**Hand-over note: linear axis for a packaging-machine builder**

The customer builds case packers and wants an enclosed belt-driven linear module to shift a small gripper sideways. Cardboard dust and plastic chips fall on their present open axes and stop them. They need 300 a year.

**Work**
- 850 mm stroke, level use only, indoors.
- 5 kg payload, its centre up to 50 mm to the side of the table's middle.
- 1.5 m/s top speed; a full stroke in 1.5 s.
- A steady push of 30 N.
- Repeats within ±0.1 mm.
- If the drive fails at full speed with full load, no metal may meet at the ends.

**Room**
- Length up to 1,280 mm.
- Body 65 mm wide, to suit their brackets; up to 95 mm with sensors, and 280 mm across at the servo.
- Table top up to 95 mm above the bed. The bed is flat and runs on under the servo.
- Mass up to 12 kg.

**Fits**
- Their standard servo: 220 V, 400 W, 3,000 rpm, 1.27 N m rated, 3.82 N m peak. 60 mm frame, 50 mm pilot, four M4 on a 70 mm circle, keyed shaft 14 × 30 mm. Some machines need it on the left, some on the right.
- Gripper plate: six M5, two rows 53 mm apart, 46 mm pitch.
- Bed: M5 screws in two lines 24 mm apart, at places that differ from machine to machine.
- 24 V signals for home and both ends of travel. Protective earth on the body itself.

**Upkeep:** greasing from outside; the dust closure renewed without resetting the drive.

**Money:** they will pay about €1,400 with the servo, so our making cost should stay under €800.

**Our shop:** a medium-sized builder of motion components, with turning, milling, grinding, sheet metal, routing, printing and assembly. Regular suppliers do castings, mouldings, forgings, extrusions, heat treatment, coatings and catalogue parts.

---

## What the servo has to move

To reach 1.5 m/s at mid-stroke and stop at its end takes 1.5²/0.85 = 2.6 m/s²; the stroke then lasts 2 × 0.85/1.5 = 1.1 s. Payload, carriage, belt and turning parts count as about 6 kg, which takes 16 N. I allow 0.6 N m for drag in seals, guide and belt until it is measured.

A 26-tooth pulley at 5 mm pitch moves the carriage 130 mm a turn, at a pitch radius of 20.7 mm.

| Demand | Needed | Available |
|---|---|---|
| Speed | 1.5/0.13 = 11.5 rev/s, 692 rpm | 3,000 rpm |
| Steady push | 30 N + 0.6/0.0207 = 59 N | 1.27/0.0207 = 61 N |
| Ramps | 16 N + 29 N drag | 3.82/0.0207 = 185 N peak |

## Joining servo and belt

| Option | Result |
|---|---|
| Pulley on the servo's shaft | With the servo on the flank, its 30 mm shaft ends short of the belt's middle, 32.5 mm in. It would also carry the belt's pull. |
| Reducer before the pulley | Tames the inertia, but at most 32 mm of width is left for it, and it adds a costly bought part. |
| **Own pulley shaft and jaw coupling** | 248 mm across. The servo carries only torque. |

Direct drive has a price. Five kilograms at 20.7 mm are 2.1 × 10⁻³ kg m²; with the carriage, I estimate the load at 72 times the rotor's inertia. Heavy loads need soft gains and S-shaped ramps, and whether the nearly 0.4 s to spare in each stroke is enough for them isn't shown until settling is tested.

The shaft runs in two 6002 bearings. Both flanks of the drive block have the same 32 mm bore and screw square, so the servo fits either side. Its axis is 32.5 mm up: the 60 mm frame clears the bed by 2.5 mm, and the terminal box, at 75.5 mm, stays below the table.

## One rail between two belt runs

Two 12 mm round shafts beside the belt would be free over 956 mm. With 28 N each at mid-stroke and freely supported ends they sag 28 × 956³/(48 × 210,000 × 1,018) = 2.4 mm. A single size 15 profile rail is supported along the body. The offset load gives 50 N × 50 mm = 2.5 N m, or 167 N across the 15 mm rail, small for guides rated in kilonewtons. Two short runner blocks, at 42 mm centres, carry a saddle.

The 30 mm belt runs above the rail and returns through a channel below it. Its ends lie in toothed beds on the saddle, five teeth each, under screwed clamps.

I set 200 N in each run, above the 185 N peak, so that no run goes slack. The worst run then carries at most 200 + 185 = 385 N; the belt is rated at 900 N, or about 630 N where two 4.5 mm screw holes leave 21 of its 30 mm. The hold of five teeth needs a pull test. Two screws in the end plate draw the idler's axle outward and also square it.

## Closing the slot

| Option | Result |
|---|---|
| Rubber lips | The carriage's 32.5 mm neck parts them and leaves a gap at each end of it. |
| Bellows | Folding to an eighth, each needs 895/7 = 128 mm closed. The module grows to about 1,300 mm. |
| **Steel strip on magnets** | Adds no length. |

The strip is 40 × 0.15 mm over a 34 mm slot. It rises 10 mm through the carriage over two acetal deflectors with 50 mm crests. Even wrapped fully round one it sees 200,000 × 0.15/(2 × 50) = 300 MPa, below the yield of hard-rolled stainless. Its fatigue life is still to be worked out from the supplier's data and proved by running. Felt in each carriage cap wipes it. Its ends fold down over the end plates and are held by friction, outside the belt's setting.

## Running past the ends

The carriage may overrun by 20 mm at the drive end and 25 mm at the far end before it meets two polyurethane bumpers. The limit sensors trip 2.5 and 4.5 mm before that. Full braking, about 35 m/s², needs 1.5²/(2 × 35) = 32 mm, so the bumpers must take the whole ½ × 6.1 × 1.5² = 7 J. I estimate 7.6 mm of squeeze at 2.3 kN. Metal first meets at 9.4 mm, where the saddle reaches the drive pulley's flanges.

## Pieces at 300 a year

The cost aim favours extrusion for long constant sections and cutting from stock for the rest; moulds and casting patterns would be spread over few pieces.

| Piece | Material | Process and what it asks |
|---|---|---|
| Main profile | 6063-T6 | Extruded; rail seat and ends milled in one set-up |
| Carriage, its lid, sensor rail | 6063-T6 | Extruded, sawn; carriage also milled |
| End blocks, end plates, coupling housing, bearing cover | 6061-T6 | Milled; inside corners, dowel slots apart, suit a 6 mm or larger cutter |
| Saddle | 6061-T6 | Milled; open from above and below |
| Pulleys | 6061-T6 | Sawn from toothed bar, bored |
| Pulley and idler flanges, idler spacers | 6061-T6 | Turned |
| Shaft, idler axle | C45 | Turned, milled, ground |
| Rail nut strip | S235 | Sawn flat bar, rebated, tapped, zinc plated |
| Belt clamps | C45 | Sawn flat bar, milled, zinc plated |
| Strip clamps | 6063-T6 | Sawn angle |
| Carriage caps, deflectors | Acetal | Milled |
| Felt wipers | Felt | Cut from sheet |
| Housing lid; sensor flag; sensor nuts | 5052; S355; stainless 304 | Laser-cut; the flag also bent |

Rail, runner blocks, belt, bearings, coupling, strip, magnets, bumpers, sensors and servo are bought.

## Wiring that stands still

A steel flag on the carriage passes three slotted 24 V sensors, so no cable moves. Their leads lie inside the sensor rail and join in one M12 plug. Servo power and encoder have their own, different plugs. An earth tab sits on the profile, because anodised joints don't bond it to the servo.

## Assembly and service

1. Slide the nut strip and slot nuts into the profile; fit magnets, rail, runner blocks and saddle.
2. Bolt on the end blocks with their pulleys.
3. Thread the belt and clamp it through the open slot. Fit the end plates.
4. Tension the belt until its long upper span rings at 21 Hz: √(200/0.131)/(2 × 0.917).
5. Fit carriage, deflectors, strip, lid and caps, then the strip clamps.
6. Fit sensors, coupling and servo. A window in the housing reaches both hub screws.

Later slot nuts enter through gaps near the idler block. Two nipples on the carriage's flank feed the runner blocks.

## Check against the note

| Target | Verdict |
|---|---|
| 850 mm stroke | Met, with overrun at both ends |
| 1.5 m/s; stroke in 1.5 s | Met on speed and force; settling with 5 kg to be tested |
| 5 kg, 50 mm off centre | Met in normal running: 2.5 N m, or 167 N against kilonewtons. A crash brings 5/6.1 × 2.3 kN × 50 mm = 94 N m, to be checked against the guide's ratings and tested |
| 30 N push | To be tested: 61 − 29 = 32 N, and the drag is an estimate; it must measure below 0.65 N m |
| ±0.1 mm | To be tested |
| No metal contact in a crash | To be tested: 7.6 of 9.4 mm estimated |
| Length 1,280 mm | Met, 1,154 mm |
| Width 65, 95, 280 mm | Met: 65 mm (68.5 at the bearing cover); 88.5 mm with sensors and bearing cover; 248 mm at the servo, 264 with it on the left |
| Table 95 mm high | Met, 82 mm; the servo's upright plugs reach 112.5 mm, and the buyer must confirm that the gripper clears them and their cables |
| 12 kg | Estimated 9.8 kg; to be weighed |
| Servo, gripper and bed fits; either hand | Met |
| Dust | Closed by strip and felt; to be tested. The sensors' slots open upward outside it and need a cover, which isn't in the model yet |
| Signals, earth | Met |
| Greasing, renewing the closure | Met: nipples outside, strip clamps apart from the belt |
| Under €800 | Not costed; needs quotes and shop times for 300 a year. Direct drive, one rail, extrusions and sawn stock serve it |

The weak spots are the high inertia ratio, the thin margin on steady push, and limit sensors too late to brake from full speed. If tests fail, the first two call for a reducer, for which the buyer may have to allow more than 280 mm of width. The third calls for a longer body: 126 mm is free, and the buyer must say whether to use it. Bumpers are changed after a crash at full speed. There is no brake, so the axis must stay level.

design.py (build123d, millimetres) builds the pieces and their assembly, and ends with product, the parts list, where each made piece names the folder of its shop programs. Its other words: bodies: what moves as one, the first standing still; joins: how the copies of a body hold; joints: a tree, each at 0 in the pose drawn; flexible: thin and springy; stops: copies that meet at the end of a range; couples: gears, screws, belts and cables; cables: drawn only; order: each copy with the way it comes from, and how far; show: about six seconds of the product at work; stands: false if it is held, hung or bolted down; mounted: what a wall, door or bench holds; bends: pressed aside as the other moves; carries: the load of its use; yearly: how many are made in a year; spec: the ratings, loads, sizes and flows of such a product; drives: what moves each axis; tools: tool points with their payload; tolerances: datums, sizes and fits that matter, by piece. Part 1 of 2:

FILE: design.py
"""Enclosed timing-belt linear module, size 65, 850 mm stroke, with a 400 W servo.

x runs across the body toward the motor, y along it from the drive end face, z up from the underside.
"""
import math

from build123d import *


# Body
LENGTH, WIDTH = 1154, 65
HEIGHT = 65
PLATE, BLOCK = 12, 87                       # end plate and end block, along the body
PROFILE_Y = PLATE + BLOCK
PROFILE = LENGTH - 2 * PROFILE_Y
SIDE = WIDTH / 2
AXIS_Z = HEIGHT / 2
TOP_CHAMFER, EDGE = 3.5, 1
RECESS_W, RECESS_Z = 42.5, HEIGHT - 0.5     # the cover strip's bed
SLOT_W = 34                                 # the carriage's way under the strip
LEAD_IN = 0.5
ROOM_R = 3.5                                # inside corners that a 6 mm cutter leaves

# Metric screws: pitch, clearance hole, counterbore, depth of counterbore
PITCH = {3: 0.5, 4: 0.7, 5: 0.8}
CLEAR = {3: 3.4, 4: 4.5, 5: 5.5}
CBORE = {3: 6, 4: 8, 5: 9.5}
CBORE_DEPTH = {3: 3.5, 4: 4.5, 5: 5.5}
CSK_RATIO = 2.24                            # ISO 10642 head over thread diameter
POINT = 0.3                                 # height of a 118 degree drill point over its diameter
UNDER_TAP = 3                               # pitches drilled below a blind thread

# Main profile's section
WALL = 2.5
T_MOUTH, T_LIP, T_WIDE, T_DEEP = 5.3, 1.8, 8.6, 6.2     # T-slots for M5 slot nuts
SLOT_NUT_L, SLOT_NUT_T, SLOT_NUT_NOSE = 12, 3.6, 0.6
BASE_SLOTS, LOW_SLOT_Z, HIGH_SLOT_Z = 24, 20, 46
ENTRY_W, ENTRY_L, ENTRY_DEPTH, ENTRY_Y = 9, 22, 2.5, 455        # a gap in each slot's lips takes the nuts with the end blocks on
RETURN_W, RETURN_Z, WEB_Z, WEB = 43, 8.5, 15.5, 3       # the belt's return channel and the web over it
LIP_Z = 60.5
SEAT_Z, SEAT_W, SEAT_STOCK = 22.5, 15.2, 0.5
BOSS_W, BOSS_Z = 21, 24.5
NUT_W, NUT_T, NUT_LIP, NUT_PLAY, NUT_SLOT_H = 12, 4, 1.8, 0.6, 3.6
NUT_RIB_W, NUT_RIB_H = 7, 1.4
PORT_X, PORT_DZ, PORT_SLIT, PORT_THREAD = 26, 25.5, 2.2, 15
DOWEL_X, DOWEL_Z, DOWEL_D, DOWEL_L, DOWEL_HOLE = 20, 4.5, 4, 12, 7
DOWEL_SLOT_L, DOWEL_SLOT_DEPTH = 5, 6.5
MAGNET_W, MAGNET_T = 3, 1.5

# Size 15 profile rail with two short runner blocks
RAIL_W, RAIL_H, RAIL_L, RAIL_Y = 15, 12.5, 1010, 570
RAIL_PITCH, RAIL_HOLES, RAIL_CBORE, RAIL_CBORE_DEPTH = 60, 16, 7.5, 5.3
NUT_L = 930
RUNNER_W, RUNNER_L, RUNNER_STEEL, RUNNER_H, RUNNER_LIFT = 34, 40, 23, 24, 4.5
RUNNER_Y, RUNNER_SCREW_X, RUNNER_THREAD = 21, 13, 6
RUNNER_Z = SEAT_Z + RUNNER_H

# HTD 5M belt on two pulleys of 26 teeth, 130 mm a turn
BELT_W, BELT_PITCH, TEETH = 30, 5, 26
LEAD = BELT_PITCH * TEETH
PITCH_R = LEAD / (2 * math.pi)
PULLEY_R = 20.12
BELT_BACK, TOOTH_H, TOOTH_W = 1.54, 2.06, 3
GROOVE_W, GROOVE_H, TIP_R = 3.3, 2.2, 0.4
PULLEY_W = 32
DRIVE_Y, CENTRES = 42, 1065.5
IDLER_Y = DRIVE_Y + CENTRES
BELT_ROOT_Z = AXIS_Z + PULLEY_R

# Drive shaft on two sealed 6002 bearings, idler on two sealed 6000, all greased for life
DRIVE_BEARING = (15, 32, 9, 20.4, 21)       # bore, outside, width, inner ring's outside, the seal's inside
IDLER_BEARING = (10, 26, 8, 15.1, 15.7)
PRESS, SLIP = 0.01, 0.02
PULLEY_BORE = DRIVE_BEARING[0] + SLIP       # passes over the shaft's m5 bearing seat
IDLER_BORE = IDLER_BEARING[1] - 0.015       # N6: the idler's outer rings turn under the load
AXLE_D = IDLER_BEARING[0] - PRESS           # g6: its inner rings stand still and slide on
PULLEY_SCREW_L = 8                          # M4 set screw onto the key
BEARING_X = 29                              # outer face of each drive bearing
SPIGOT_D, SPIGOT_L, SPIGOT_BORE = 31.95, 3.3, 27
SHAFT_D, SHAFT_END, SHAFT_TAIL, COLLAR_D, COLLAR_L = 14, 47.5, 32, 19, 4
CLIP_GROOVE_D, CLIP_GROOVE_W = 14.3, 1.1    # DIN 471 15 x 1
RING_GROOVE_D, RING_GROOVE_W = 27.2, 1.3    # DIN 472 26 x 1.2
KEY_W, KEY_SEAT, KEY_RISE = 5, 3, 2.3       # DIN 6885 5 x 5
PULLEY_KEY_L, HUB_KEY_L, HUB_KEY_X = 25, 10, 41
FLANGE_D, FLANGE_T, FLANGE_BORE, FLANGE_L = 45, 1.5, 15.1, 3.95
FLANGE_HUB_D, FLANGE_HUB_L = 26, 3
IDLER_INSET = 4                             # of its bearings, behind the flanges' spigots
IDLER_X = PULLEY_W / 2 - IDLER_INSET
IDLER_SPIGOT_D, IDLER_SPIGOT_L, IDLER_FLANGE_BORE = IDLER_BORE + 4 * PRESS, 3.8, 18
AXLE_L, AXLE_FLATS, AXLE_ROUND, TENSION_X = 52, 8.2, 40.6, 22
AXLE_COLLAR_D, AXLE_COLLAR_L = 12.5, 2 * (IDLER_X - IDLER_BEARING[2])   # between the inner rings
AXLE_RELIEF_D, AXLE_RELIEF_W = 9.6, 1.1     # for the grinding wheel, at the collar
LOCK_Y, LOCK_L = 8.7, 8                     # set screws that lock the tension screws
SPACER_D, SPACER_BORE, SPACER_L = 14, AXLE_D - 2 * PRESS, 7

# End blocks' insides
POCKET_W, POCKET_H, POCKET_R = 41, 50, 7.5              # right through, so that no wall comes near the belt
RUN_OUT_W, RUN_OUT_L, RUN_OUT_R, RUN_OUT_Z = 36, 46, 5.5, 55            # for neck and belt clamp; it lays the belt open as it runs onto its pulley
BAY_W, BAY_H, BAY_Z, DRIVE_BAY, IDLER_BAY = 61, 32, 38, 24.5, 5.5       # takes the saddle's wings; the bumpers stand on its floor
GUIDE_W, GUIDE_L, GUIDE_SPAN = 8.4, 44.5, 59.4          # grooves for the idler axle's flats
TIE_CBORE_DEPTH = 49
PLATE_SCREW_X, PLATE_SCREW_DZ, PLATE_THREAD = 26.5, 11, 10
FACE_SCREWS = 30                            # square of M4 on both flanks: the motor fits either side
BUMPER_D, BUMPER_L, BUMPER_STUD, BUMPER_THREAD = 10, 20, 6, 7
BUMPER_X, BUMPER_Z = (RUNNER_W + BAY_W) / 4, 33
PAD_T, PAD_PLAY = 1.5, 0.1
COVER, COVER_T, COVER_R, COVER_FLOOR = 58, 3.5, 10, 1.8

# Cover strip. One long arch lifts it through the carriage: 170 MPa as it lies and 245 MPa with 10 N of pull, and 2 mm clear of the lid.
STRIP_W = 40
STRIP_T, STRIP_FOLD_R, STRIP_TAIL_Z = 0.15, 8, 43
RAMP_FOOT, RAMP_RISE = 79, 10
RAMP_R = (RAMP_FOOT ** 2 + RAMP_RISE ** 2) / (4 * RAMP_RISE)
ANGLE_L, ANGLE_H, ANGLE_T, ANGLE_TOP_Z = WIDTH - 2 * EDGE, 20, 3, 69.5  # the strip clamp, which caps the end plate
ANGLE_SCREW_X, ANGLE_SCREW_Z = 25, 54
REBATE, REBATE_Z, TAIL_ROOM_W, TAIL_ROOM_Z = ANGLE_T + STRIP_T, 49, STRIP_W + 0.3, 39

# Saddle on the runner blocks, with the belt's two beds and the wings that meet the bumpers
SADDLE_W, SADDLE_END, SADDLE_PLAY = 38, 51, 0.1
LEG_X, LEG_Z = 23.3, 49.5
WING_X, WING_H, WING_END = 29, 11, 25.5
WING_Z = BUMPER_Z - WING_H / 2
RUNNER_CBORE_DEPTH = 2.5
CLAMP_TEETH, CLAMP_Y, CLAMP_W, CLAMP_T, CLAMP_SCREW_PITCH = 5, 38, 33, 4.5, 13
CLAMP_L = CLAMP_TEETH * BELT_PITCH
CLAMP_GROOVES = [CLAMP_Y + (k - (CLAMP_TEETH - 1) / 2) * BELT_PITCH for k in range(CLAMP_TEETH)]
BELT_END, BELT_PLAY, BELT_SQUEEZE = 26, 0.25, 0.15

# Carriage
CARRIAGE_Y, TABLE_L = 140, 130
TABLE_HOLES_X, TABLE_HOLES_Y = 53, 46
TABLE_Z, TABLE_UNDER_Z, TABLE_THREAD = 82, 66, 10
NECK_W, NECK_END, NECK_Z, STEP_Z = 32.5, 41, 65, 60
FLOOR_Z, FOOT_END = 71.5, 25
FOOT_SCREW_X, FOOT_SCREW_Y, FOOT_SCREW_Z = 5, 19, 67
FOOT_DOWEL_Y, FOOT_DOWEL_Z = 13, 47
DEFLECTOR_W, DEFLECTOR_R, DEFLECTOR_TOUCH, DEFLECTOR_SCREW_Y, DEFLECTOR_SCREW_Z = 32, 50, 31, 33, 67
DEFLECTOR_Y = DEFLECTOR_TOUCH * (1 - DEFLECTOR_R / RAMP_R)              # the centre of its crest, which is tangent to the strip
DEFLECTOR_Z = RECESS_Z + RAMP_RISE - RAMP_R + math.sqrt((RAMP_R - DEFLECTOR_R) ** 2 - DEFLECTOR_Y ** 2)
GREASE_Y, GREASE_Z, GREASE_D, NIPPLE_L = 7, 69, 3, 5
LID_VEE_W, LID_VEE_FLAT = 8, 1
LID_Z, LID_T, LID_KEEL, TONGUE, LID_PLAY = 78, 3.5, 1.6, 1.6, 0.2
CAP_W, CAP_L, CAP_NOSE_R = 62, 20, 6
CAP_Z, CAP_TOP_Z, TUNNEL_L, TUNNEL_Z = TABLE_UNDER_Z, 81.5, 10, 68.5
CAP_SCREW_Z, CAP_SCREW_SEAT, CAP_THREAD = 72, 12, 9
FELT_T, FELT_H, FELT_R, FELT_SLOT, FELT_SQUEEZE = 4, 5, 0.5, 3.4, 0.65
FELT_SLOT_Z = RECESS_Z + STRIP_T + FELT_H - FELT_SQUEEZE
FELT_Y = RAMP_FOOT + FELT_T / 2
FLAG_L, FLAG_REACH = 14, 11
FLAG_T, FLAG_R, FLAG_TOP_Z, FLAG_ARM_Z, FLAG_TIP_Z = 1.5, 1.5, 79, 67, 59
FLAG_HEAD_L, FLAG_HEAD_H, FLAG_HEAD_R = 22, 7.5, 1.5
FLAG_SCREW_Y, FLAG_SCREW_Z, FLAG_THREAD = 7, 75, 6

# Coupling housing and servo: 60 frame, 50 pilot, four M4 on a 70 circle, shaft 14 x 30
FRAME, FRAME_R, HOUSING_L = 60, 6, 57
PILOT_D, PILOT_L, BOLT_CIRCLE, MOTOR_SHAFT_L = 50, 3, 70, 30
HOUSING_FOOT, MOTOR_THREAD = 3, 10
HATCH, HATCH_R, HATCH_X, HATCH_SCREWS, NOTCH_D = 46, 3, 29.5, 36, 7
HATCH_T, HATCH_PLAY, HATCH_THREAD = 1.5, 0.2, 5.5
WINDOW_L, WINDOW_W, WINDOW_R = 44, 30, 4.5
MOTOR_X = SIDE + HOUSING_L
MOTOR_L, MOTOR_FLANGE, STATOR_END, BELL_END, FLUTE = 122, 8, 93.5, 97.5, 19
BELL_LUG, REAR_STEP = 4, 1.5
BOX_START, BOX_END, BOX_W, BOX_TOP_W, BOX_SCREW_X = 63.5, 88.5, 36, 31, 76.5
BOX_H = 13
GLAND_START, GLAND_END, GLAND_W = 100.5, 113, 20
POWER_LEAD_X, ENCODER_LEAD_X, LEAD_D = 54, 95.5, 7
PLUG_Y = FRAME / 2 + 26                     # where the leads end in their plugs
STATOR_D, ROTOR_D, AIR_GAP, STACK_START, STACK_L = 52, 30, 0.5, 26, 48
HUB_D, HUB_L, HUB_GAP, SPIDER_L, HUB_SCREW_R = 30, 11, 13, 10, 10.5     # size 14 jaw coupling

TRACK_W, TRACK_L, TRACK_SLOT, TRACK_SCREW_PITCH, TRACK_ACCESS_D = 20, 1055, 10.4, 501, 10.5
TRACK_X, TRACK_Y = SIDE + TRACK_W / 2, LENGTH - PLATE - TRACK_L / 2
TRACK_Z, TRACK_TOP_Z, TRACK_SEAT_Z, TRACK_LIP = 30, 54, 50, 2
TRACK_NUT_W, TRACK_NUT_H, TRACK_LEDGE, TRACK_RIB_Z = 14, 3.3, 1.5, 41   # the nuts' slot
TRACK_WALL = (TRACK_W - TRACK_NUT_W) / 2
TRACK_END = TRACK_L / 2 - TRACK_SCREW_PITCH
TRACK_THREAD = 7
LEAD_HOLE_Y, LEAD_HOLE_L, LEAD_HOLE_W = 112, 24, 13
GROMMET_WALL, GROMMET_LIP, GROMMET_RIM = 1, 0.8, 0.6
EARTH_Y, EARTH_T = 290, 0.8
SENSOR_W, SENSOR_L, SENSOR_EAR, SENSOR_HOLES, SENSOR_GAP, SENSOR_PLUG = 13.6, 22, 7, 7, 5, 6.5
SENSOR_FOOT_H, SENSOR_BODY_H, SENSOR_H = 3, 6.4, 15.4
NEAR_SENSORS_Y, FAR_SENSOR_Y = 126, 1007    # where the sensors' feet end
SENSOR_NUT, SENSOR_NUT_Y = (13.4, 14, 3), 3.7       # long enough to bridge an access hole; its middle from its threads
SPLITTER_Y, SPLITTER_L, SPLITTER_W, SPLITTER_SCREWS = 175, 44, 16, 24
SENSOR_LEAD_D = 3

# 850 mm of working stroke from home, within which the drive brakes the axis. Beyond it the flag trips a limit sensor,
# and stays in its beam while the saddle's wings meet two bumpers. Unbraked, 5 kg at 1.5 m/s bring 7 J and squeeze them 7.6 mm with 2.3 kN;
# the rail runs on under the runner blocks, and metal first meets after 9.4 mm, at 12 J.
STROKE = 850
NEAR_STOP = PROFILE_Y - DRIVE_BAY + BUMPER_L + WING_END - CARRIAGE_Y
FAR_STOP = LENGTH - PROFILE_Y + IDLER_BAY - BUMPER_L - WING_END - CARRIAGE_Y

# Hole patterns
BOTH = (-1, 1)
PORTS = [(i * PORT_X, AXIS_Z + k * PORT_DZ) for k in BOTH for i in (k, -k)]
DOWELS = [(i * DOWEL_X, DOWEL_Z) for i in BOTH]
PLATE_SCREWS = [(i * PLATE_SCREW_X, AXIS_Z + k * PLATE_SCREW_DZ) for k in BOTH for i in (k, -k)]
ANGLE_SCREWS = [(i * ANGLE_SCREW_X, ANGLE_SCREW_Z) for i in BOTH]
BUMPERS = [(i * BUMPER_X, BUMPER_Z) for i in BOTH]
FACE_HOLES = [(i * FACE_SCREWS / 2, k * FACE_SCREWS / 2) for k in BOTH for i in (k, -k)]
MOTOR_HOLES = [(BOLT_CIRCLE / 2 * math.cos(a), BOLT_CIRCLE / 2 * math.sin(a)) for a in map(math.radians, range(45, 360, 90))]
HATCH_HOLES = [(i * HATCH_SCREWS / 2, -i * HATCH_SCREWS / 2) for i in BOTH]
RAIL_SCREWS = [(k - (RAIL_HOLES - 1) / 2) * RAIL_PITCH for k in range(RAIL_HOLES)]
TABLE_HOLES = [(i * TABLE_HOLES_X / 2, -i * k * TABLE_HOLES_Y) for i in BOTH for k in (-1, 0, 1)]
RUNNER_SCREWS = [(i * RUNNER_SCREW_X, k * RUNNER_Y) for k in BOTH for i in (k, -k)]
CLAMP_SCREWS = [(i * CLAMP_SCREW_PITCH / 2, k * CLAMP_Y) for k in BOTH for i in BOTH]
FOOT_SCREWS = [(i * FOOT_SCREW_X, k * FOOT_SCREW_Y) for k in BOTH for i in (k, -k)]
FOOT_DOWELS = [(0, k * FOOT_DOWEL_Y) for k in BOTH]
GREASE_HOLES = [(0, k * GREASE_Y) for k in BOTH]
TRACK_SCREWS = [k * TRACK_SCREW_PITCH for k in (-1, 0, 1)]

X, Y, Z = Vector(1, 0, 0), Vector(0, 1, 0), Vector(0, 0, 1)
DOWN = (Align.CENTER, Align.CENTER, Align.MAX)
UP = (Align.CENTER, Align.CENTER, Align.MIN)
STANDING = (Align.CENTER, Align.MIN)


# ---------------------------------------------------------------- common features

def facing(way, *point):
    """A place at the point whose z axis points that way."""
    return Plane(origin=point, x_dir=Y if abs(way.X) else X, z_dir=way).location


def round_hole(d, depth):
    """A flat-bottomed hole at each active location."""
    Cylinder(d / 2, depth, align=DOWN, mode=Mode.SUBTRACT)


def drilled_hole(d, depth):
    """A blind hole that ends in the drill's point."""
    round_hole(d, depth)
    with Locations((0, 0, -depth)):
        Cone(0, d / 2, POINT * d, align=DOWN, mode=Mode.SUBTRACT)


def tapped_hole(m, depth, under=UNDER_TAP):
    """A blind metric thread over its core hole."""
    drilled_hole(m - PITCH[m], depth + under * PITCH[m])
    round_hole(m, depth)


def screw_hole(m, through, cbore_depth=None):
    """A clearance hole, counterbored for a cap screw."""
    round_hole(CLEAR[m], through)
    round_hole(CBORE[m], cbore_depth or CBORE_DEPTH[m])


def mouth(d, size=LEAD_IN):
    """The lead-in of a bore."""
    Cone(d / 2, d / 2 + size, size, align=DOWN, mode=Mode.SUBTRACT)


def countersunk_hole(m, through):
    """A clearance hole for an ISO 10642 screw."""
    round_hole(CLEAR[m], through)
    mouth(CLEAR[m], (CSK_RATIO * m - CLEAR[m]) / 2)


def turned(points):
    """Half a section about z, from (radius, z) points."""
    with BuildSketch(Plane.XZ) as half:
        Polygon(*points, align=None)
    return half.sketch


def mirrored(points):
    """A whole outline from the points of its right half, bottom to top."""
    return [*points, *[(-x, z) for x, z in reversed(points) if x]]


def body_outline():
    """The outside that the profile and both end blocks share, in x and z."""
    with BuildSketch() as outline:
        Polygon(*mirrored([(SIDE - EDGE, 0), (SIDE, EDGE), (SIDE, HEIGHT - TOP_CHAMFER), (SIDE - TOP_CHAMFER, HEIGHT),
                           (RECESS_W / 2, HEIGHT), (RECESS_W / 2, RECESS_Z)]), align=None)
    return outline.sketch


# ---------------------------------------------------------------- body

def profile_section():
    """The main profile as extruded, with stock left on the rail seat."""
    back, collar = SIDE - T_DEEP - 2, T_WIDE / 2 + 2
    nut_top, nut_slot, nut_mouth = SEAT_Z - NUT_LIP, (NUT_W + NUT_PLAY) / 2, (NUT_RIB_W + NUT_PLAY) / 2
    with BuildSketch() as section:
        add(body_outline())
        # Room for the rail, the carriage and the upper belt run; rebates for the magnets
        Polygon(*mirrored([
            (nut_slot, nut_top - NUT_SLOT_H), (nut_slot, nut_top), (nut_mouth, nut_top),
            (nut_mouth, SEAT_Z + SEAT_STOCK), (SEAT_W / 2 - SEAT_STOCK, SEAT_Z + SEAT_STOCK), (SEAT_W / 2 - SEAT_STOCK, BOSS_Z),
            (BOSS_W / 2, BOSS_Z), (BOSS_W / 2, WEB_Z + WEB), (back, WEB_Z + WEB), (back, LOW_SLOT_Z + collar),
            (SIDE - WALL, LOW_SLOT_Z + collar), (SIDE - WALL, HIGH_SLOT_Z - collar), (back, HIGH_SLOT_Z - collar),
            (back, HIGH_SLOT_Z + T_WIDE / 2), (RETURN_W / 2, HIGH_SLOT_Z + collar), (RETURN_W / 2, LIP_Z), (SLOT_W / 2, LIP_Z),
            (SLOT_W / 2, RECESS_Z - MAGNET_T), (SLOT_W / 2 + MAGNET_W, RECESS_Z - MAGNET_T), (SLOT_W / 2 + MAGNET_W, HEIGHT)]),
            align=None, mode=Mode.SUBTRACT)
        # Return channel
        Polygon(*mirrored([(BASE_SLOTS / 2 - collar, WALL), (BASE_SLOTS / 2 - collar, RETURN_Z), (RETURN_W / 2, RETURN_Z), (RETURN_W / 2, WEB_Z)]),
                align=None, mode=Mode.SUBTRACT)
        # T-slots: two below, two in each flank
        with Locations(*[(i * BASE_SLOTS / 2, 0) for i in BOTH], *[Pos(i * SIDE, z) * Rot(0, 0, i * 90) for i in BOTH for z in (LOW_SLOT_Z, HIGH_SLOT_Z)]):
            Polygon(*mirrored([(T_MOUTH / 2, 0), (T_MOUTH / 2, T_LIP), (T_WIDE / 2, T_LIP), (T_WIDE / 2, T_DEEP)]), align=None, mode=Mode.SUBTRACT)
        # The die's radii
        fillet([v for v in section.vertices() if EDGE + 0.1 < v.Y < RECESS_Z - MAGNET_T - 0.1 and (abs(v.X) > SEAT_W / 2 or v.Y < WEB_Z)], 0.5)
        # Screw ports at the core size of M5, slit toward the inside
        with Locations(*[Pos(x, z) * Rot(0, 0, math.copysign(45 if z < AXIS_Z else 90, x)) for x, z in PORTS]):
            Circle((5 - PITCH[5]) / 2, mode=Mode.SUBTRACT)
            Rectangle(PORT_SLIT, 8, align=STANDING, mode=Mode.SUBTRACT)
    return section.sketch


def make_main_profile():
    with BuildPart() as profile:
        extrude(Plane.XZ * profile_section(), PROFILE / 2, both=True)
        with Locations((0, 0, SEAT_Z)):
            Box(SEAT_W, PROFILE, HEIGHT, align=UP, mode=Mode.SUBTRACT)
        # The nuts' entries, in the base and in both flanks
        with BuildSketch(), Locations(*[(i * BASE_SLOTS / 2, ENTRY_Y) for i in BOTH]):
            SlotOverall(ENTRY_L, ENTRY_W, rotation=90)
        extrude(amount=ENTRY_DEPTH, mode=Mode.SUBTRACT)
        for i in BOTH:
            with BuildSketch(Plane.YZ.offset(i * SIDE)), Locations((ENTRY_Y, LOW_SLOT_Z), (ENTRY_Y, HIGH_SLOT_Z)):
                SlotOverall(ENTRY_L, ENTRY_W)
            extrude(amount=-i * ENTRY_DEPTH, mode=Mode.SUBTRACT)
        with Locations(*[facing(k * Y, x, k * PROFILE / 2, z) for k in BOTH for x, z in PORTS]):
            round_hole(5, PORT_THREAD)
        with Locations(*[facing(k * Y, x, k * PROFILE / 2, z) for k in BOTH for x, z in DOWELS]):
            drilled_hole(DOWEL_D - SLIP, DOWEL_HOLE)
    return profile.part


def make_rail_nut_strip():
    """z = 0 bears under the slot's lips; the rib between them gives each screw a whole diameter of thread."""
    with BuildPart() as strip:
        Box(NUT_W, NUT_L, NUT_T - NUT_RIB_H, align=DOWN)
        Box(NUT_RIB_W, NUT_L, NUT_RIB_H, align=UP)
        with Locations(*[(0, y, NUT_RIB_H) for y in RAIL_SCREWS]):
            round_hole(4, NUT_T)
    return strip.part


def end_block(bay_depth):
    """What both end blocks share. y runs from the end plate to the profile."""
    with BuildPart() as block:
        extrude(Plane.XZ * body_outline(), -BLOCK)
        # The pocket for pulley, belt and rail, and the bay for the bumpers
        with BuildSketch(Plane.XZ), Locations((0, AXIS_Z)):
            RectangleRounded(POCKET_W, POCKET_H, POCKET_R)
        extrude(amount=-BLOCK, mode=Mode.SUBTRACT)
        with BuildSketch(Plane.XZ.offset(-BLOCK)), Locations((0, BAY_Z)):
            RectangleRounded(BAY_W, BAY_H, POCKET_R)
        extrude(amount=bay_depth, mode=Mode.SUBTRACT)
        # Run-out for the carriage's neck
        with BuildSketch(Plane.XY.offset(RUN_OUT_Z)), Locations((0, BLOCK)):
            RectangleRounded(RUN_OUT_W, 2 * RUN_OUT_L, RUN_OUT_R)
        extrude(amount=HEIGHT, mode=Mode.SUBTRACT)
        with Locations(*[facing(-Y, x, 0, z) for x, z in PORTS]):
            screw_hole(5, BLOCK, TIE_CBORE_DEPTH)
        with Locations(*[facing(-Y, x, 0, z) for x, z in PLATE_SCREWS]):
            tapped_hole(4, PLATE_THREAD, 2)
        with Locations(*[facing(Y, x, BLOCK, z) for x, z in DOWELS]):
            drilled_hole(DOWEL_D + SLIP, DOWEL_HOLE)
        # One dowel locates, the other clocks in a slot
        with BuildSketch(Plane.XZ.offset(-BLOCK)), Locations(DOWELS[1]):
            SlotOverall(DOWEL_SLOT_L, DOWEL_D + SLIP)
        extrude(amount=DOWEL_SLOT_DEPTH, mode=Mode.SUBTRACT)
        with Locations(*[facing(Y, x, BLOCK - bay_depth, z) for x, z in BUMPERS]):
            tapped_hole(4, BUMPER_THREAD)
    return block.part


def make_drive_block():
    y = DRIVE_Y - PLATE
    with BuildPart() as block:
        add(end_block(DRIVE_BAY))
        # Both bearing seats are one bore, H7
        with Locations(*[facing(i * X, i * SIDE, y, AXIS_Z) for i in BOTH]):
            round_hole(DRIVE_BEARING[1], SIDE)
            mouth(DRIVE_BEARING[1])
            with Locations(*FACE_HOLES):
                round_hole(4, SIDE)
    return block.part


def make_idler_block():
    with BuildPart() as block:
        add(end_block(IDLER_BAY))
        with BuildSketch(Plane.XZ), Locations((0, AXIS_Z)):
            SlotOverall(GUIDE_SPAN, GUIDE_W)
        extrude(amount=-GUIDE_L, mode=Mode.SUBTRACT)
        # The sensor rail's last screw
        with Locations(facing(-X, -SIDE, TRACK_END, HIGH_SLOT_Z)):
            tapped_hole(4, TRACK_THREAD)
    return block.part


def end_plate():
    """y runs from the outer face to the block. A pad pilots in the block's pocket; the cover strip runs over the top and down the outside."""
    with BuildPart() as plate:
        with BuildSketch(Plane.XZ) as outline:
            Rectangle(WIDTH, RECESS_Z, align=STANDING)
            chamfer(outline.vertices(), EDGE)
        extrude(amount=-PLATE)
        with BuildSketch(Plane.XZ.offset(-PLATE)), Locations((0, AXIS_Z)):
            RectangleRounded(POCKET_W - 2 * PAD_PLAY, POCKET_H - 2 * PAD_PLAY, POCKET_R)
        extrude(amount=-PAD_T)
        chamfer(plate.faces().sort_by(Axis.Y)[-1].edges(), LEAD_IN)
        # The strip clamp's rebate with the round that the strip is drawn over, and a channel that centres its tail
        with BuildSketch(Plane.YZ) as rebate:
            Polygon((0, REBATE_Z), (REBATE, REBATE_Z), (REBATE, RECESS_Z), (PLATE, RECESS_Z), (PLATE, HEIGHT), (0, HEIGHT), align=None)
            fillet([v for v in rebate.vertices() if math.dist((v.X, v.Y), (REBATE, RECESS_Z)) < 0.01], STRIP_FOLD_R)
        extrude(amount=SIDE, both=True, mode=Mode.SUBTRACT)
        with BuildSketch(Plane.XZ), Locations((0, REBATE_Z)):
            RectangleRounded(TAIL_ROOM_W, 2 * (REBATE_Z - TAIL_ROOM_Z), ROOM_R)
        extrude(amount=-REBATE, mode=Mode.SUBTRACT)
        with Locations(*[facing(-Y, x, 0, z) for x, z in ANGLE_SCREWS]):
            round_hole(3, PLATE)
        with Locations(*[facing(-Y, x, 0, z) for x, z in PLATE_SCREWS]):
            screw_hole(4, PLATE)
    return plate.part


def make_drive_end_plate():
    with BuildPart() as plate:
        add(end_plate())
    return plate.part


def make_tension_plate():
    with BuildPart() as plate:
        add(end_plate())
        with Locations(*[facing(-Y, i * TENSION_X, 0, AXIS_Z) for i in BOTH]):
            screw_hole(5, PLATE + PAD_T)
        with Locations(*[facing(i * X, i * SIDE, LOCK_Y, AXIS_Z) for i in BOTH]):
            round_hole(3, SIDE - TENSION_X)
    return plate.part


def make_bearing_cover():
    """z = 0 lies on the block; the spigot locates the bearing's outer ring."""
    with BuildPart() as cover:
        with BuildSketch():
            RectangleRounded(COVER, COVER, COVER_R)
        extrude(amount=COVER_T)
        Cylinder(SPIGOT_D / 2, SPIGOT_L, align=DOWN)
        chamfer(cover.edges().sort_by(Axis.Z)[0], LEAD_IN)
        with Locations((0, 0, COVER_T - COVER_FLOOR)):
            round_hole(SPIGOT_BORE, COVER_T + SPIGOT_L)
        with Locations(*[(x, y, COVER_T) for x, y in FACE_HOLES]):
            countersunk_hole(4, COVER_T)
    return cover.part


def make_strip_clamp():
    """A length of angle; z runs down from its corner. Its screws stand beside the strip, which it holds by friction wherever that was drawn to."""
    with BuildPart() as clamp:
        with BuildSketch(Plane.YZ):
            Polygon((0, 0), (PLATE, 0), (PLATE, ANGLE_T), (ANGLE_T, ANGLE_T), (ANGLE_T, ANGLE_H), (0, ANGLE_H), align=None)
        extrude(amount=ANGLE_L / 2, both=True)
        with Locations(*[facing(-Y, x, 0, ANGLE_TOP_Z - z) for x, z in ANGLE_SCREWS]):
            countersunk_hole(3, ANGLE_T)
    return clamp.part


# ---------------------------------------------------------------- belt drive (z is each piece's own axis, keyways toward +x)

def pulley_section():
    """Toothed pulley bar: 26 grooves for HTD 5M, with a land on the x axis."""
    with BuildSketch() as section:
        Circle(PULLEY_R)
        with PolarLocations(PULLEY_R, TEETH, start_angle=90):
            SlotOverall(2 * GROOVE_H, GROOVE_W, mode=Mode.SUBTRACT)
        fillet([v for v in section.vertices() if math.hypot(v.X, v.Y) > PULLEY_R - 0.01], TIP_R)
    return section.sketch


def keyway(bore, length):
    """A hub's keyway, right through."""
    Box(bore / 2 + KEY_RISE, KEY_W, length, align=(Align.MIN, Align.CENTER, Align.CENTER), mode=Mode.SUBTRACT)


def make_drive_pulley():
    """A set screw onto the key takes out the keyway's backlash."""
    with BuildPart() as pulley:
        extrude(pulley_section(), PULLEY_W / 2, both=True)
        with Locations(*[facing(k * Z, 0, 0, k * PULLEY_W / 2) for k in BOTH]):
            round_hole(PULLEY_BORE, PULLEY_W)
            mouth(PULLEY_BORE)
        keyway(DRIVE_BEARING[0], PULLEY_W)
        with Locations(facing(X, PULLEY_R, 0, 0)):
            drilled_hole(CLEAR[4], GROOVE_H)
            round_hole(4, PULLEY_R)
    return pulley.part


def make_idler_pulley():
    bore, width = IDLER_BORE, IDLER_BEARING[2]
    with BuildPart() as pulley:
        extrude(pulley_section(), PULLEY_W / 2, both=True)
        with Locations(*[facing(k * Z, 0, 0, k * PULLEY_W / 2) for k in BOTH]):
            round_hole(bore, PULLEY_W)
            mouth(bore)
            with Locations((0, 0, -IDLER_INSET - width)):
                round_hole(RING_GROOVE_D, RING_GROOVE_W)
    return pulley.part


def make_pulley_flange():
    """Guides the belt, and spaces the pulley from the bearing's inner ring."""
    with BuildPart() as flange:
        revolve(turned([(FLANGE_BORE / 2, 0), (PULLEY_R, 0), (FLANGE_D / 2, LEAD_IN), (FLANGE_D / 2, FLANGE_T), (FLANGE_HUB_D / 2, FLANGE_T),
                        (FLANGE_HUB_D / 2, FLANGE_HUB_L), (COLLAR_D / 2, FLANGE_HUB_L), (COLLAR_D / 2, FLANGE_L), (FLANGE_BORE / 2, FLANGE_L)]))
        keyway(DRIVE_BEARING[0], PULLEY_W)
    return flange.part


def make_idler_flange():
    """z = 0 lies on the idler pulley; the spigot is pressed into its bore, and stops short of the bearing."""
    spigot, bore = IDLER_SPIGOT_D / 2, IDLER_FLANGE_BORE / 2
    with BuildPart() as flange:
        revolve(turned([(bore, -IDLER_SPIGOT_L), (spigot - LEAD_IN, -IDLER_SPIGOT_L), (spigot, LEAD_IN - IDLER_SPIGOT_L), (spigot, 0), (PULLEY_R, 0),
                        (FLANGE_D / 2, LEAD_IN), (FLANGE_D / 2, FLANGE_T), (bore, FLANGE_T)]))
    return flange.part


def shaft_outline():
    """(diameter, z) along the drive shaft, from the circlip's end to the coupling's."""
    seat, middle, inner = DRIVE_BEARING[0] + PRESS, DRIVE_BEARING[0] - PRESS, BEARING_X - DRIVE_BEARING[2]
    return [(seat - 2 * LEAD_IN, -SHAFT_TAIL), (seat, LEAD_IN - SHAFT_TAIL), (seat, -inner), (middle, -inner), (middle, inner), (seat, inner),
            (seat, BEARING_X), (COLLAR_D, BEARING_X), (COLLAR_D, BEARING_X + COLLAR_L), (SHAFT_D - SLIP, BEARING_X + COLLAR_L),
            (SHAFT_D - SLIP, SHAFT_END - LEAD_IN), (SHAFT_D - SLIP - 2 * LEAD_IN, SHAFT_END)]


KEY_SEATS = [(DRIVE_BEARING[0], 0, PULLEY_KEY_L), (SHAFT_D, HUB_KEY_X, HUB_KEY_L)]      # shaft diameter, middle, length


def make_drive_shaft():
    with BuildPart() as shaft:
        revolve(turned([(0, -SHAFT_TAIL), *[(d / 2, z) for d, z in shaft_outline()], (0, SHAFT_END)]))
        with BuildSketch(Plane.XY.offset(-BEARING_X)):
            Circle(COLLAR_D / 2)
            Circle(CLIP_GROOVE_D / 2, mode=Mode.SUBTRACT)
        extrude(amount=-CLIP_GROOVE_W, mode=Mode.SUBTRACT)
        for d, z, length in KEY_SEATS:
            with BuildSketch(Plane.YZ.offset(d / 2 - KEY_SEAT)), Locations((0, z)):
                SlotOverall(length, KEY_W, rotation=90)
            extrude(amount=KEY_W, mode=Mode.SUBTRACT)
    return shaft.part


def make_idler_axle():
    """The flats slide in the block's grooves, their shoulders between the pocket's walls; the tension screws draw on the cross threads.
    Both inner rings bear on its collar, so that the pressed spacers put no load on the balls."""
    with BuildPart() as axle:
        Cylinder(AXLE_D / 2, AXLE_L)
        chamfer(axle.edges().filter_by(GeomType.CIRCLE), LEAD_IN)
        with BuildSketch():
            Circle(AXLE_COLLAR_D / 2)
            Circle(AXLE_RELIEF_D / 2, mode=Mode.SUBTRACT)
        extrude(amount=AXLE_COLLAR_L / 2 + AXLE_RELIEF_W, both=True, mode=Mode.SUBTRACT)
        Cylinder(AXLE_COLLAR_D / 2, AXLE_COLLAR_L)
        with Locations(*[(0, i * (AXLE_FLATS / 2 + 1), k * (AXLE_ROUND + AXLE_L) / 4) for i in BOTH for k in BOTH]):
            Box(AXLE_L, 2, (AXLE_L - AXLE_ROUND) / 2, mode=Mode.SUBTRACT)
        with Locations(*[facing(X, IDLER_BEARING[0], 0, k * TENSION_X) for k in BOTH]):
            round_hole(5, 2 * IDLER_BEARING[0])
    return axle.part


def make_idler_spacer():
    """Pressed onto the axle, it keeps a bearing's inner ring against the collar."""
    with BuildPart() as spacer:
        Cylinder(SPACER_D / 2, SPACER_L, align=UP)
        Hole(SPACER_BORE / 2)
    return spacer.part


def make_coupling_housing():
    """z = 0 lies on the block and z runs to the motor; the window is toward +y."""
    with BuildPart() as housing:
        with BuildSketch():
            RectangleRounded(FRAME, FRAME, FRAME_R)
        extrude(amount=HOUSING_L)
        Cylinder(SPIGOT_D / 2, SPIGOT_L, align=DOWN)
        chamfer(housing.edges().sort_by(Axis.Z)[0], LEAD_IN)
        with Locations((0, 0, HOUSING_L)):
            round_hole(PILOT_D, HOUSING_L - HOUSING_FOOT)
            mouth(PILOT_D)
            round_hole(SPIGOT_BORE, HOUSING_L + SPIGOT_L)
            with Locations(*FACE_HOLES):
                round_hole(CLEAR[4], HOUSING_L)
            with Locations(*MOTOR_HOLES):
                tapped_hole(4, MOTOR_THREAD)
        # The lid's seat with a notch to lift it by, and the window to the coupling's screws
        top = Plane(origin=(0, FRAME / 2, HATCH_X), x_dir=Z, z_dir=Y)
        with BuildSketch(top):
            RectangleRounded(HATCH + 2 * HATCH_PLAY, HATCH + 2 * HATCH_PLAY, HATCH_R + HATCH_PLAY)
            with Locations((-HATCH / 2, 0)):
                Circle(NOTCH_D / 2)
        extrude(amount=-HATCH_T, mode=Mode.SUBTRACT)
        with BuildSketch(top):
            RectangleRounded(WINDOW_L, WINDOW_W, WINDOW_R)
        extrude(amount=-FRAME / 2, mode=Mode.SUBTRACT)
        with Locations(top.offset(-HATCH_T)), Locations(*HATCH_HOLES):
            tapped_hole(3, HATCH_THREAD)
    return housing.part


def make_housing_lid():
    with BuildPart() as lid:
        with BuildSketch():
            RectangleRounded(HATCH, HATCH, HATCH_R)
            with Locations(*HATCH_HOLES):
                Circle(CLEAR[3] / 2, mode=Mode.SUBTRACT)
        extrude(amount=HATCH_T)
    return lid.part


# ---------------------------------------------------------------- carriage (heights as in the product, y = 0 at its middle)

def make_carriage_saddle():
    """It straddles both runner blocks. The belt's ends are laid into its grooves from above, and its wings take the bumpers' blow."""
    inside, top = RUNNER_W / 2 + SADDLE_PLAY, BELT_ROOT_Z
    groove, tip = GROOVE_W / 2, GROOVE_W / 2 + TIP_R
    with BuildPart() as saddle:
        with BuildSketch(Plane.XZ):
            Polygon(*mirrored([(inside, RUNNER_Z), (inside, WING_Z + LEAD_IN), (inside + LEAD_IN, WING_Z), (WING_X, WING_Z), (WING_X, WING_Z + WING_H),
                               (LEG_X, WING_Z + WING_H), (LEG_X, LEG_Z), (SADDLE_W / 2, LEG_Z), (SADDLE_W / 2, top)]), align=None)
        extrude(amount=SADDLE_END, both=True)
        # Legs and wings are cut back, so that only the beds go on toward the pulleys
        with Locations(*[(0, k * (WING_END + SADDLE_END / 2), RUNNER_Z) for k in BOTH]):
            Box(WIDTH, SADDLE_END, RUNNER_H, align=DOWN, mode=Mode.SUBTRACT)
        with BuildSketch(Plane.XY.offset(RUNNER_Z)), GridLocations(2 * SADDLE_W, 2 * WING_END + SADDLE_END, 2, 2):
            RectangleRounded(SADDLE_W, SADDLE_END, ROOM_R)
        extrude(amount=top - RUNNER_Z, mode=Mode.SUBTRACT)
        # The pulleys' grooves, laid straight, with their edges broken for the roots of the belt's teeth
        with BuildSketch(Plane.YZ), Locations(*[(k * y, top) for k in BOTH for y in CLAMP_GROOVES]):
            SlotOverall(2 * GROOVE_H, 2 * groove, rotation=90)
            Polygon((-tip, 0), (0, -tip), (tip, 0), align=None)
        extrude(amount=SADDLE_W / 2, both=True, mode=Mode.SUBTRACT)
        with Locations((0, 0, top)):
            with Locations(*RUNNER_SCREWS):
                screw_hole(4, top - RUNNER_Z, RUNNER_CBORE_DEPTH)
            with Locations(*FOOT_SCREWS, *CLAMP_SCREWS):
                round_hole(4, top - RUNNER_Z)
            with Locations(*GREASE_HOLES):
                round_hole(GREASE_D, top - RUNNER_Z)
        # One of the carriage's dowels locates, the other clocks in a slot
        with BuildSketch(Plane.XY.offset(RUNNER_Z)):
            with Locations(FOOT_DOWELS[0]):
                Circle((DOWEL_D + SLIP) / 2)
            with Locations(FOOT_DOWELS[1]):
                SlotOverall(DOWEL_SLOT_L, DOWEL_D + SLIP, rotation=90)
        extrude(amount=top - RUNNER_Z, mode=Mode.SUBTRACT)
    return saddle.part


def carriage_section(stock=0.0):
    """The carriage as extruded: neck, two table bars, and between them the strip's channel with grooves for the lid."""
    groove_x, groove_z = RECESS_W / 2 + TONGUE, (LID_Z, LID_Z + TONGUE + 2 * LID_PLAY)
    with BuildSketch() as section:
        Polygon(*mirrored([(NECK_W / 2, BELT_ROOT_Z - stock), (NECK_W / 2, TABLE_UNDER_Z), (SIDE, TABLE_UNDER_Z), (SIDE, TABLE_Z - EDGE),
                           (SIDE - EDGE - stock, TABLE_Z + stock), (RECESS_W / 2, TABLE_Z + stock),
                           (RECESS_W / 2, groove_z[1]), (groove_x, groove_z[1]), (groove_x, groove_z[0]), (RECESS_W / 2, groove_z[0]),
                           (RECESS_W / 2, FLOOR_Z)]), align=None)
        fillet([v for v in section.vertices() if v.Y in (TABLE_UNDER_Z, FLOOR_Z)], 0.5)
    return section.sketch


def make_carriage():
    with BuildPart() as carriage:
        extrude(Plane.XZ * carriage_section(), TABLE_L / 2, both=True)
        # Ledges for the deflectors
        with BuildSketch(Plane.XY.offset(NECK_Z)), GridLocations(0, TABLE_L, 1, 2):
            RectangleRounded(RECESS_W, TABLE_L - 2 * FOOT_END, ROOM_R)
        extrude(amount=TABLE_Z - NECK_Z, mode=Mode.SUBTRACT)
        for turn in (0, 180):
            with Locations(Rot(0, 0, turn)):
                # The neck cut back, and the step over a belt clamp
                with Locations((0, TABLE_L, NECK_Z)):
                    Box(WIDTH, 2 * (TABLE_L - NECK_END), NECK_Z, align=DOWN, mode=Mode.SUBTRACT)
                with Locations((0, TABLE_L, STEP_Z)):
                    Box(WIDTH, 2 * (TABLE_L - FOOT_END), NECK_Z, align=DOWN, mode=Mode.SUBTRACT)
                with Locations((0, DEFLECTOR_SCREW_Y, NECK_Z)):
                    round_hole(3, NECK_Z)
                with Locations(*[facing(Y, i * TABLE_HOLES_X / 2, TABLE_L / 2, CAP_SCREW_Z) for i in BOTH]):
                    tapped_hole(3, CAP_THREAD)
        with Locations(*[(x, y, TABLE_Z) for x, y in TABLE_HOLES]):
            tapped_hole(5, TABLE_THREAD, 2)
        with Locations(*[(x, y, FLOOR_Z) for x, y in FOOT_SCREWS]):
            screw_hole(4, FLOOR_Z, FLOOR_Z - FOOT_SCREW_Z)
        with Locations(*[facing(-Z, x, y, BELT_ROOT_Z) for x, y in FOOT_DOWELS]):
            drilled_hole(DOWEL_D - SLIP, DOWEL_HOLE)
        with Locations(*[facing(X, SIDE, k * FLAG_SCREW_Y, FLAG_SCREW_Z) for k in BOTH]):
            tapped_hole(3, FLAG_THREAD)
        # Grease passages from the nipples, through the saddle, to the runner blocks' top ports
        with Locations(*[facing(-X, -SIDE, k * GREASE_Y, GREASE_Z) for k in BOTH]):
            tapped_hole(4, NIPPLE_L + 1)
            drilled_hole(GREASE_D, SIDE + 1)
        with Locations(*[facing(-Z, x, y, BELT_ROOT_Z) for x, y in GREASE_HOLES]):
            drilled_hole(GREASE_D, GREASE_Z - BELT_ROOT_Z)
    return carriage.part


def lid_section():
    edge = RECESS_W / 2 - LID_PLAY
    with BuildSketch() as section:
        Polygon(*mirrored([(LID_VEE_W / 2 - LID_KEEL, -LID_KEEL), (LID_VEE_W / 2, 0), (edge + TONGUE, 0), (edge + TONGUE, TONGUE), (edge, TONGUE),
                           (edge, LID_T), (LID_VEE_W / 2, LID_T), (LID_VEE_FLAT / 2, LID_T - (LID_VEE_W - LID_VEE_FLAT) / 2)]), align=None)
        fillet([v for v in section.vertices() if abs(v.X) > LID_VEE_W], 0.4)
    return section.sketch


def make_carriage_lid():
    with BuildPart() as lid:
        extrude(Plane.XZ * lid_section(), TABLE_L / 2 - LID_PLAY, both=True)
    return lid.part


def make_carriage_cap():
    """y runs from the table's end to the nose."""
    with BuildPart() as cap:
        with Locations((0, CAP_L / 2, CAP_Z)):
            Box(CAP_W, CAP_L, CAP_TOP_Z - CAP_Z, align=UP)
        fillet(cap.edges().filter_by(Axis.X).group_by(Axis.Z)[-1].sort_by(Axis.Y)[-1], CAP_NOSE_R)
        with BuildSketch(Plane.XY.offset(CAP_Z)):
            RectangleRounded(RECESS_W, 2 * TUNNEL_L, ROOM_R)
        extrude(amount=TUNNEL_Z - CAP_Z, mode=Mode.SUBTRACT)
        with BuildSketch(Plane.XY.offset(CAP_Z)), Locations((0, FELT_Y - TABLE_L / 2)):
            SlotCenterToCenter(STRIP_W, FELT_SLOT)
        extrude(amount=FELT_SLOT_Z - CAP_Z, mode=Mode.SUBTRACT)
        with Locations(*[facing(Y, i * TABLE_HOLES_X / 2, CAP_L, CAP_SCREW_Z) for i in BOTH]):
            screw_hole(3, CAP_L, CAP_L - CAP_SCREW_SEAT)
    return cap.part


def make_felt_wiper():
    """Drawn free: its slot squeezes it by 15 %, the strip by 13 %."""
    with BuildPart() as felt:
        with BuildSketch():
            RectangleRounded(STRIP_W, FELT_H, FELT_R)
        extrude(amount=FELT_T)
    return felt.part


def make_strip_deflector():
    """The strip rests on its round crest, whether it is slack or taut."""
    with BuildPart() as deflector:
        with BuildSketch(Plane.YZ):
            with Locations((DEFLECTOR_Y, DEFLECTOR_Z)):
                Circle(DEFLECTOR_R)
            with Locations((FOOT_END, NECK_Z)):
                Rectangle(NECK_END - FOOT_END, TABLE_Z - NECK_Z, align=Align.MIN, mode=Mode.INTERSECT)
        extrude(amount=DEFLECTOR_W / 2, both=True)
        with Locations((0, DEFLECTOR_SCREW_Y, TABLE_Z)):
            screw_hole(3, TABLE_Z - NECK_Z, TABLE_Z - DEFLECTOR_SCREW_Z)
    return deflector.part


def make_belt_clamp():
    """z = 0 lies on the saddle. Its lips centre the belt, and seat when the belt's back is squeezed; both screws pass through the belt, side by side."""
    with BuildPart() as clamp:
        Box(CLAMP_W, CLAMP_L, CLAMP_T, align=UP)
        Box(BELT_W + 2 * BELT_PLAY, CLAMP_L, BELT_BACK - BELT_SQUEEZE, align=UP, mode=Mode.SUBTRACT)
        with Locations((0, 0, CLAMP_T)), GridLocations(CLAMP_SCREW_PITCH, 0, 2, 1):
            round_hole(CLEAR[4], CLAMP_T)
    return clamp.part


def make_sensor_flag():
    """x = 0 lies on the carriage's flank."""
    with BuildPart() as flag:
        with BuildSketch(Plane.XZ) as bent:
            Polygon((0, FLAG_TOP_Z), (0, FLAG_ARM_Z), (FLAG_REACH - FLAG_T, FLAG_ARM_Z), (FLAG_REACH - FLAG_T, FLAG_TIP_Z), (FLAG_REACH, FLAG_TIP_Z),
                    (FLAG_REACH, FLAG_ARM_Z + FLAG_T), (FLAG_T, FLAG_ARM_Z + FLAG_T), (FLAG_T, FLAG_TOP_Z), align=None)
            knees = [v for v in bent.vertices() if FLAG_TIP_Z < v.Y < FLAG_TOP_Z]
            fillet([v for v in knees if v.X in (0, FLAG_REACH)], FLAG_R + FLAG_T)
            fillet([v for v in bent.vertices() if (v.X, v.Y) in ((FLAG_T, FLAG_ARM_Z + FLAG_T), (FLAG_REACH - FLAG_T, FLAG_ARM_Z))], FLAG_R)
        extrude(amount=FLAG_L / 2, both=True)
        with BuildSketch(Plane.YZ), Locations((0, FLAG_TOP_Z - FLAG_HEAD_H / 2)):
            RectangleRounded(FLAG_HEAD_L, FLAG_HEAD_H, FLAG_HEAD_R)
        extrude(amount=FLAG_T)
        with Locations(*[facing(X, FLAG_T, k * FLAG_SCREW_Y, FLAG_SCREW_Z) for k in BOTH]):
            round_hole(CLEAR[3], FLAG_T)
    return flag.part


# ---------------------------------------------------------------- sensor rail

def track_section():
    """A channel: the sensors sit on its lips, their nuts slide between lips and ledges, and their leads lie on its floor."""
    inside, slot, nut = TRACK_W / 2 - WALL, TRACK_SLOT / 2, TRACK_NUT_W / 2
    lip = TRACK_SEAT_Z - TRACK_LIP
    ledge = lip - TRACK_NUT_H
    with BuildSketch() as section:
        Polygon(*mirrored([(TRACK_W / 2, TRACK_Z), (TRACK_W / 2, TRACK_TOP_Z), (inside, TRACK_TOP_Z), (inside, TRACK_SEAT_Z), (slot, TRACK_SEAT_Z), (slot, lip),
                           (nut, lip), (nut, ledge), (slot, ledge), (slot, ledge - TRACK_LEDGE), (nut, ledge - TRACK_LEDGE), (nut, TRACK_RIB_Z),
                           (inside, TRACK_RIB_Z - TRACK_LEDGE), (inside, TRACK_Z + TRACK_LIP)]), align=None)
        fillet([v for v in section.vertices() if not ledge - 0.1 < v.Y < lip + 0.1], 0.4)
    return section.sketch

def make_sensor_rail():
    with BuildPart() as track:
        extrude(Plane.XZ * track_section(), TRACK_L / 2, both=True)
        # Its screws lie flush in the back wall, so that the nuts pass them
        with Locations(*[facing(X, TRACK_W / 2, y, HIGH_SLOT_Z) for y in TRACK_SCREWS]):
            round_hole(TRACK_ACCESS_D, TRACK_W - TRACK_WALL)
            with Locations((0, 0, TRACK_WALL - TRACK_W)):
                countersunk_hole(4, TRACK_WALL)
        with BuildSketch(Plane.XY.offset(TRACK_Z)), Locations((0, LEAD_HOLE_Y - TRACK_Y)):
            SlotOverall(LEAD_HOLE_L, LEAD_HOLE_W, rotation=90)
        extrude(amount=TRACK_LIP, mode=Mode.SUBTRACT)
    return track.part


def make_sensor_nut():
    with BuildPart() as nut:
        with BuildSketch():
            with Locations((0, SENSOR_NUT_Y)):
                RectangleRounded(*SENSOR_NUT[:2], EDGE)
            with GridLocations(SENSOR_HOLES, 0, 2, 1):
                Circle(3 / 2, mode=Mode.SUBTRACT)
        extrude(amount=SENSOR_NUT[2])
    return nut.part


# ---------------------------------------------------------------- bought: guide, belt, strip

def rail_outline(play=0.0):
    half, waist = RAIL_W / 2 + play, RAIL_W / 2 - 1.8 + play
    return mirrored([(half, 0), (half, 3), (waist, 4.8), (waist, 7), (half, 8.8), (half, RAIL_H - 1.5 + play), (half - 1.5, RAIL_H + play)])


def make_guide_rail():
    with BuildPart() as rail:
        with BuildSketch(Plane.XZ):
            Polygon(*rail_outline(), align=None)
        extrude(amount=RAIL_L / 2, both=True)
        with Locations(*[(0, y, RAIL_H) for y in RAIL_SCREWS]):
            round_hole(CLEAR[4], RAIL_H)
            round_hole(RAIL_CBORE, RAIL_CBORE_DEPTH)
    return rail.part


def make_runner_block():
    """z = 0 is the rail's seat. Steel body, ball return caps and end seals; the grease port is toward -y."""
    with BuildPart() as runner:
        for length, inset in ((RUNNER_STEEL, 0), (RUNNER_L - 3, 0.4), (RUNNER_L, 1)):
            with Locations((0, 0, RUNNER_LIFT)):
                Box(RUNNER_W - 2 * inset, length, RUNNER_H - RUNNER_LIFT - inset, align=UP)
        with BuildSketch(Plane.XZ):
            Polygon(*rail_outline(0.05), align=None)
        extrude(amount=RUNNER_L, both=True, mode=Mode.SUBTRACT)
        with Locations(*[(i * RUNNER_SCREW_X, 0, RUNNER_H) for i in BOTH]):
            round_hole(4, RUNNER_THREAD)
        with Locations((0, GREASE_Y - RUNNER_Y, RUNNER_H)):
            Cylinder(GREASE_D, 1, align=DOWN)
            round_hole(GREASE_D, 4)
    return runner.part


def belt_teeth():
    """The place of each tooth, in y and z from the drive axis: from one clamp round both pulleys to the other."""
    first = CARRIAGE_Y - DRIVE_Y - CLAMP_GROOVES[0]
    wrap = LEAD / 2
    whole = 2 * (wrap + CENTRES - CLAMP_GROOVES[0])
    places = []
    for k in range(round(whole / BELT_PITCH) + 1):
        s = k * BELT_PITCH - first
        on_drive = min(max(s, 0), wrap)
        on_idler = min(max(s - wrap - CENTRES, 0), wrap)
        y = -min(s, 0) + min(max(s - wrap, 0), CENTRES) - max(s - 2 * wrap - CENTRES, 0)
        places.append(Plane(Pos(y, 0) * Rot(0, 0, 90 + 360 * (on_drive + on_idler) / LEAD) * Pos(PULLEY_R, 0)))
    return places


def make_belt():
    """Open-ended, cut to length between two teeth and punched for the clamps' screws. The origin is on the drive axis."""
    middle, half, back = CARRIAGE_Y - DRIVE_Y, TOOTH_W / 2, PULLEY_R + BELT_BACK
    near, far = (middle + k * BELT_END for k in BOTH)
    tooth = [(0, -half), (half - TOOTH_H, -half), (-TOOTH_H, 0), (half - TOOTH_H, half), (0, half)]
    edges, last = [], Vector(near, PULLEY_R)
    for place in belt_teeth():
        a, b, tip, c, d = map(place.from_local_coords, tooth)
        edges += [Edge.make_line(last, a), Edge.make_line(a, b), Edge.make_three_point_arc(b, tip, c), Edge.make_line(c, d)]
        last = d
    with BuildLine() as outside:
        Polyline(last, (far, PULLEY_R), (far, back), (CENTRES, back))
        ThreePointArc((CENTRES, back), (CENTRES + back, 0), (CENTRES, -back))
        Line((CENTRES, -back), (0, -back))
        ThreePointArc((0, -back), (-back, 0), (0, back))
        Polyline((0, back), (near, back), (near, PULLEY_R))
    with BuildPart() as belt:
        extrude(Plane.YZ.offset(-BELT_W / 2) * Face(Wire([*edges, *outside.edges()])), BELT_W, dir=X, clean=False)
        with BuildSketch(Plane.XY.offset(back)), Locations((0, middle)), Locations(*CLAMP_SCREWS):
            Circle(CLEAR[4] / 2)
        extrude(amount=-PULLEY_R, mode=Mode.SUBTRACT, clean=False)
    return belt.part


def make_cover_strip():
    """Slit stainless strip with plain ends, drawn down over both end plates and trimmed, as it lies with the carriage at home."""
    start, end = REBATE, LENGTH - REBATE

    def face(lift):
        r, low = STRIP_FOLD_R + lift, RECESS_Z + lift
        slope = math.asin(RAMP_FOOT / (2 * RAMP_R))
        knee_y, knee_z = RAMP_FOOT / 2 + lift * math.sin(slope), RECESS_Z + RAMP_RISE / 2 + lift * math.cos(slope)
        for k, edge in ((-1, start), (1, end)):
            Line((edge + k * lift, STRIP_TAIL_Z), (edge + k * lift, low - r))
            RadiusArc((edge + k * lift, low - r), (edge - k * STRIP_FOLD_R, low), -k * r)
            Line((edge - k * STRIP_FOLD_R, low), (CARRIAGE_Y + k * RAMP_FOOT, low))
            RadiusArc((CARRIAGE_Y + k * RAMP_FOOT, low), (CARRIAGE_Y + k * knee_y, knee_z), k * (RAMP_R - lift))
        RadiusArc((CARRIAGE_Y - knee_y, knee_z), (CARRIAGE_Y + knee_y, knee_z), RAMP_R + lift)

    with BuildPart() as strip:
        with BuildSketch(Plane.YZ):
            with BuildLine():
                face(0)
                face(STRIP_T)
                Line((start, STRIP_TAIL_Z), (start - STRIP_T, STRIP_TAIL_Z))
                Line((end, STRIP_TAIL_Z), (end + STRIP_T, STRIP_TAIL_Z))
            make_face()
        extrude(amount=STRIP_W / 2, both=True)
    return strip.part


def make_magnet_strip():
    with BuildPart() as magnet:
        Box(MAGNET_W, PROFILE, MAGNET_T, align=DOWN)
    return magnet.part


def make_bumper():
    with BuildPart() as bumper:
        Cylinder(BUMPER_D / 2, BUMPER_L, align=UP)
        fillet(bumper.edges().sort_by(Axis.Z)[-1], 1)
        Cylinder(4 / 2, BUMPER_STUD, align=DOWN)
    return bumper.part


def make_grease_nipple():
    """Flush cup type, slotted."""
    with BuildPart() as nipple:
        Cylinder(4 / 2, NIPPLE_L, align=DOWN)
        round_hole(1.2, NIPPLE_L)
        mouth(1.2, 0.9)
        Box(4, 0.6, 0.6, align=DOWN, mode=Mode.SUBTRACT)
    return nipple.part


# ---------------------------------------------------------------- bought: servo (z runs from the flange to the rear, +y is up)

def servo_section():
    """The square frame, fluted at its corners for the flange screws."""
    with BuildSketch() as section:
        Rectangle(FRAME, FRAME)
        with GridLocations(FRAME, FRAME, 2, 2):
            RectangleRounded(FRAME - 2 * FLUTE, FRAME - 2 * FLUTE, 5.5, mode=Mode.SUBTRACT)
        chamfer([v for v in section.vertices() if max(abs(v.X), abs(v.Y)) > FRAME / 2 - 0.1], 1.2)
    return section.sketch


def bell_lugs():
    """The floors of the flutes, where the rear bell reaches into the encoder cap."""
    with BuildSketch() as lugs:
        add(servo_section())
        with GridLocations(FRAME, FRAME, 2, 2):
            Rectangle(FRAME - 2 * FLUTE + 2, FRAME - 2 * FLUTE + 2, mode=Mode.INTERSECT)
    return lugs.sketch


def cross_head(d):
    """A pan head with its recess, standing on each active location."""
    Cylinder(d / 2, d / 3, align=UP)
    with Locations((0, 0, d / 3)), PolarLocations(0, 2, angular_range=180):
        Box(0.6 * d, 0.7, 1, align=DOWN, mode=Mode.SUBTRACT)
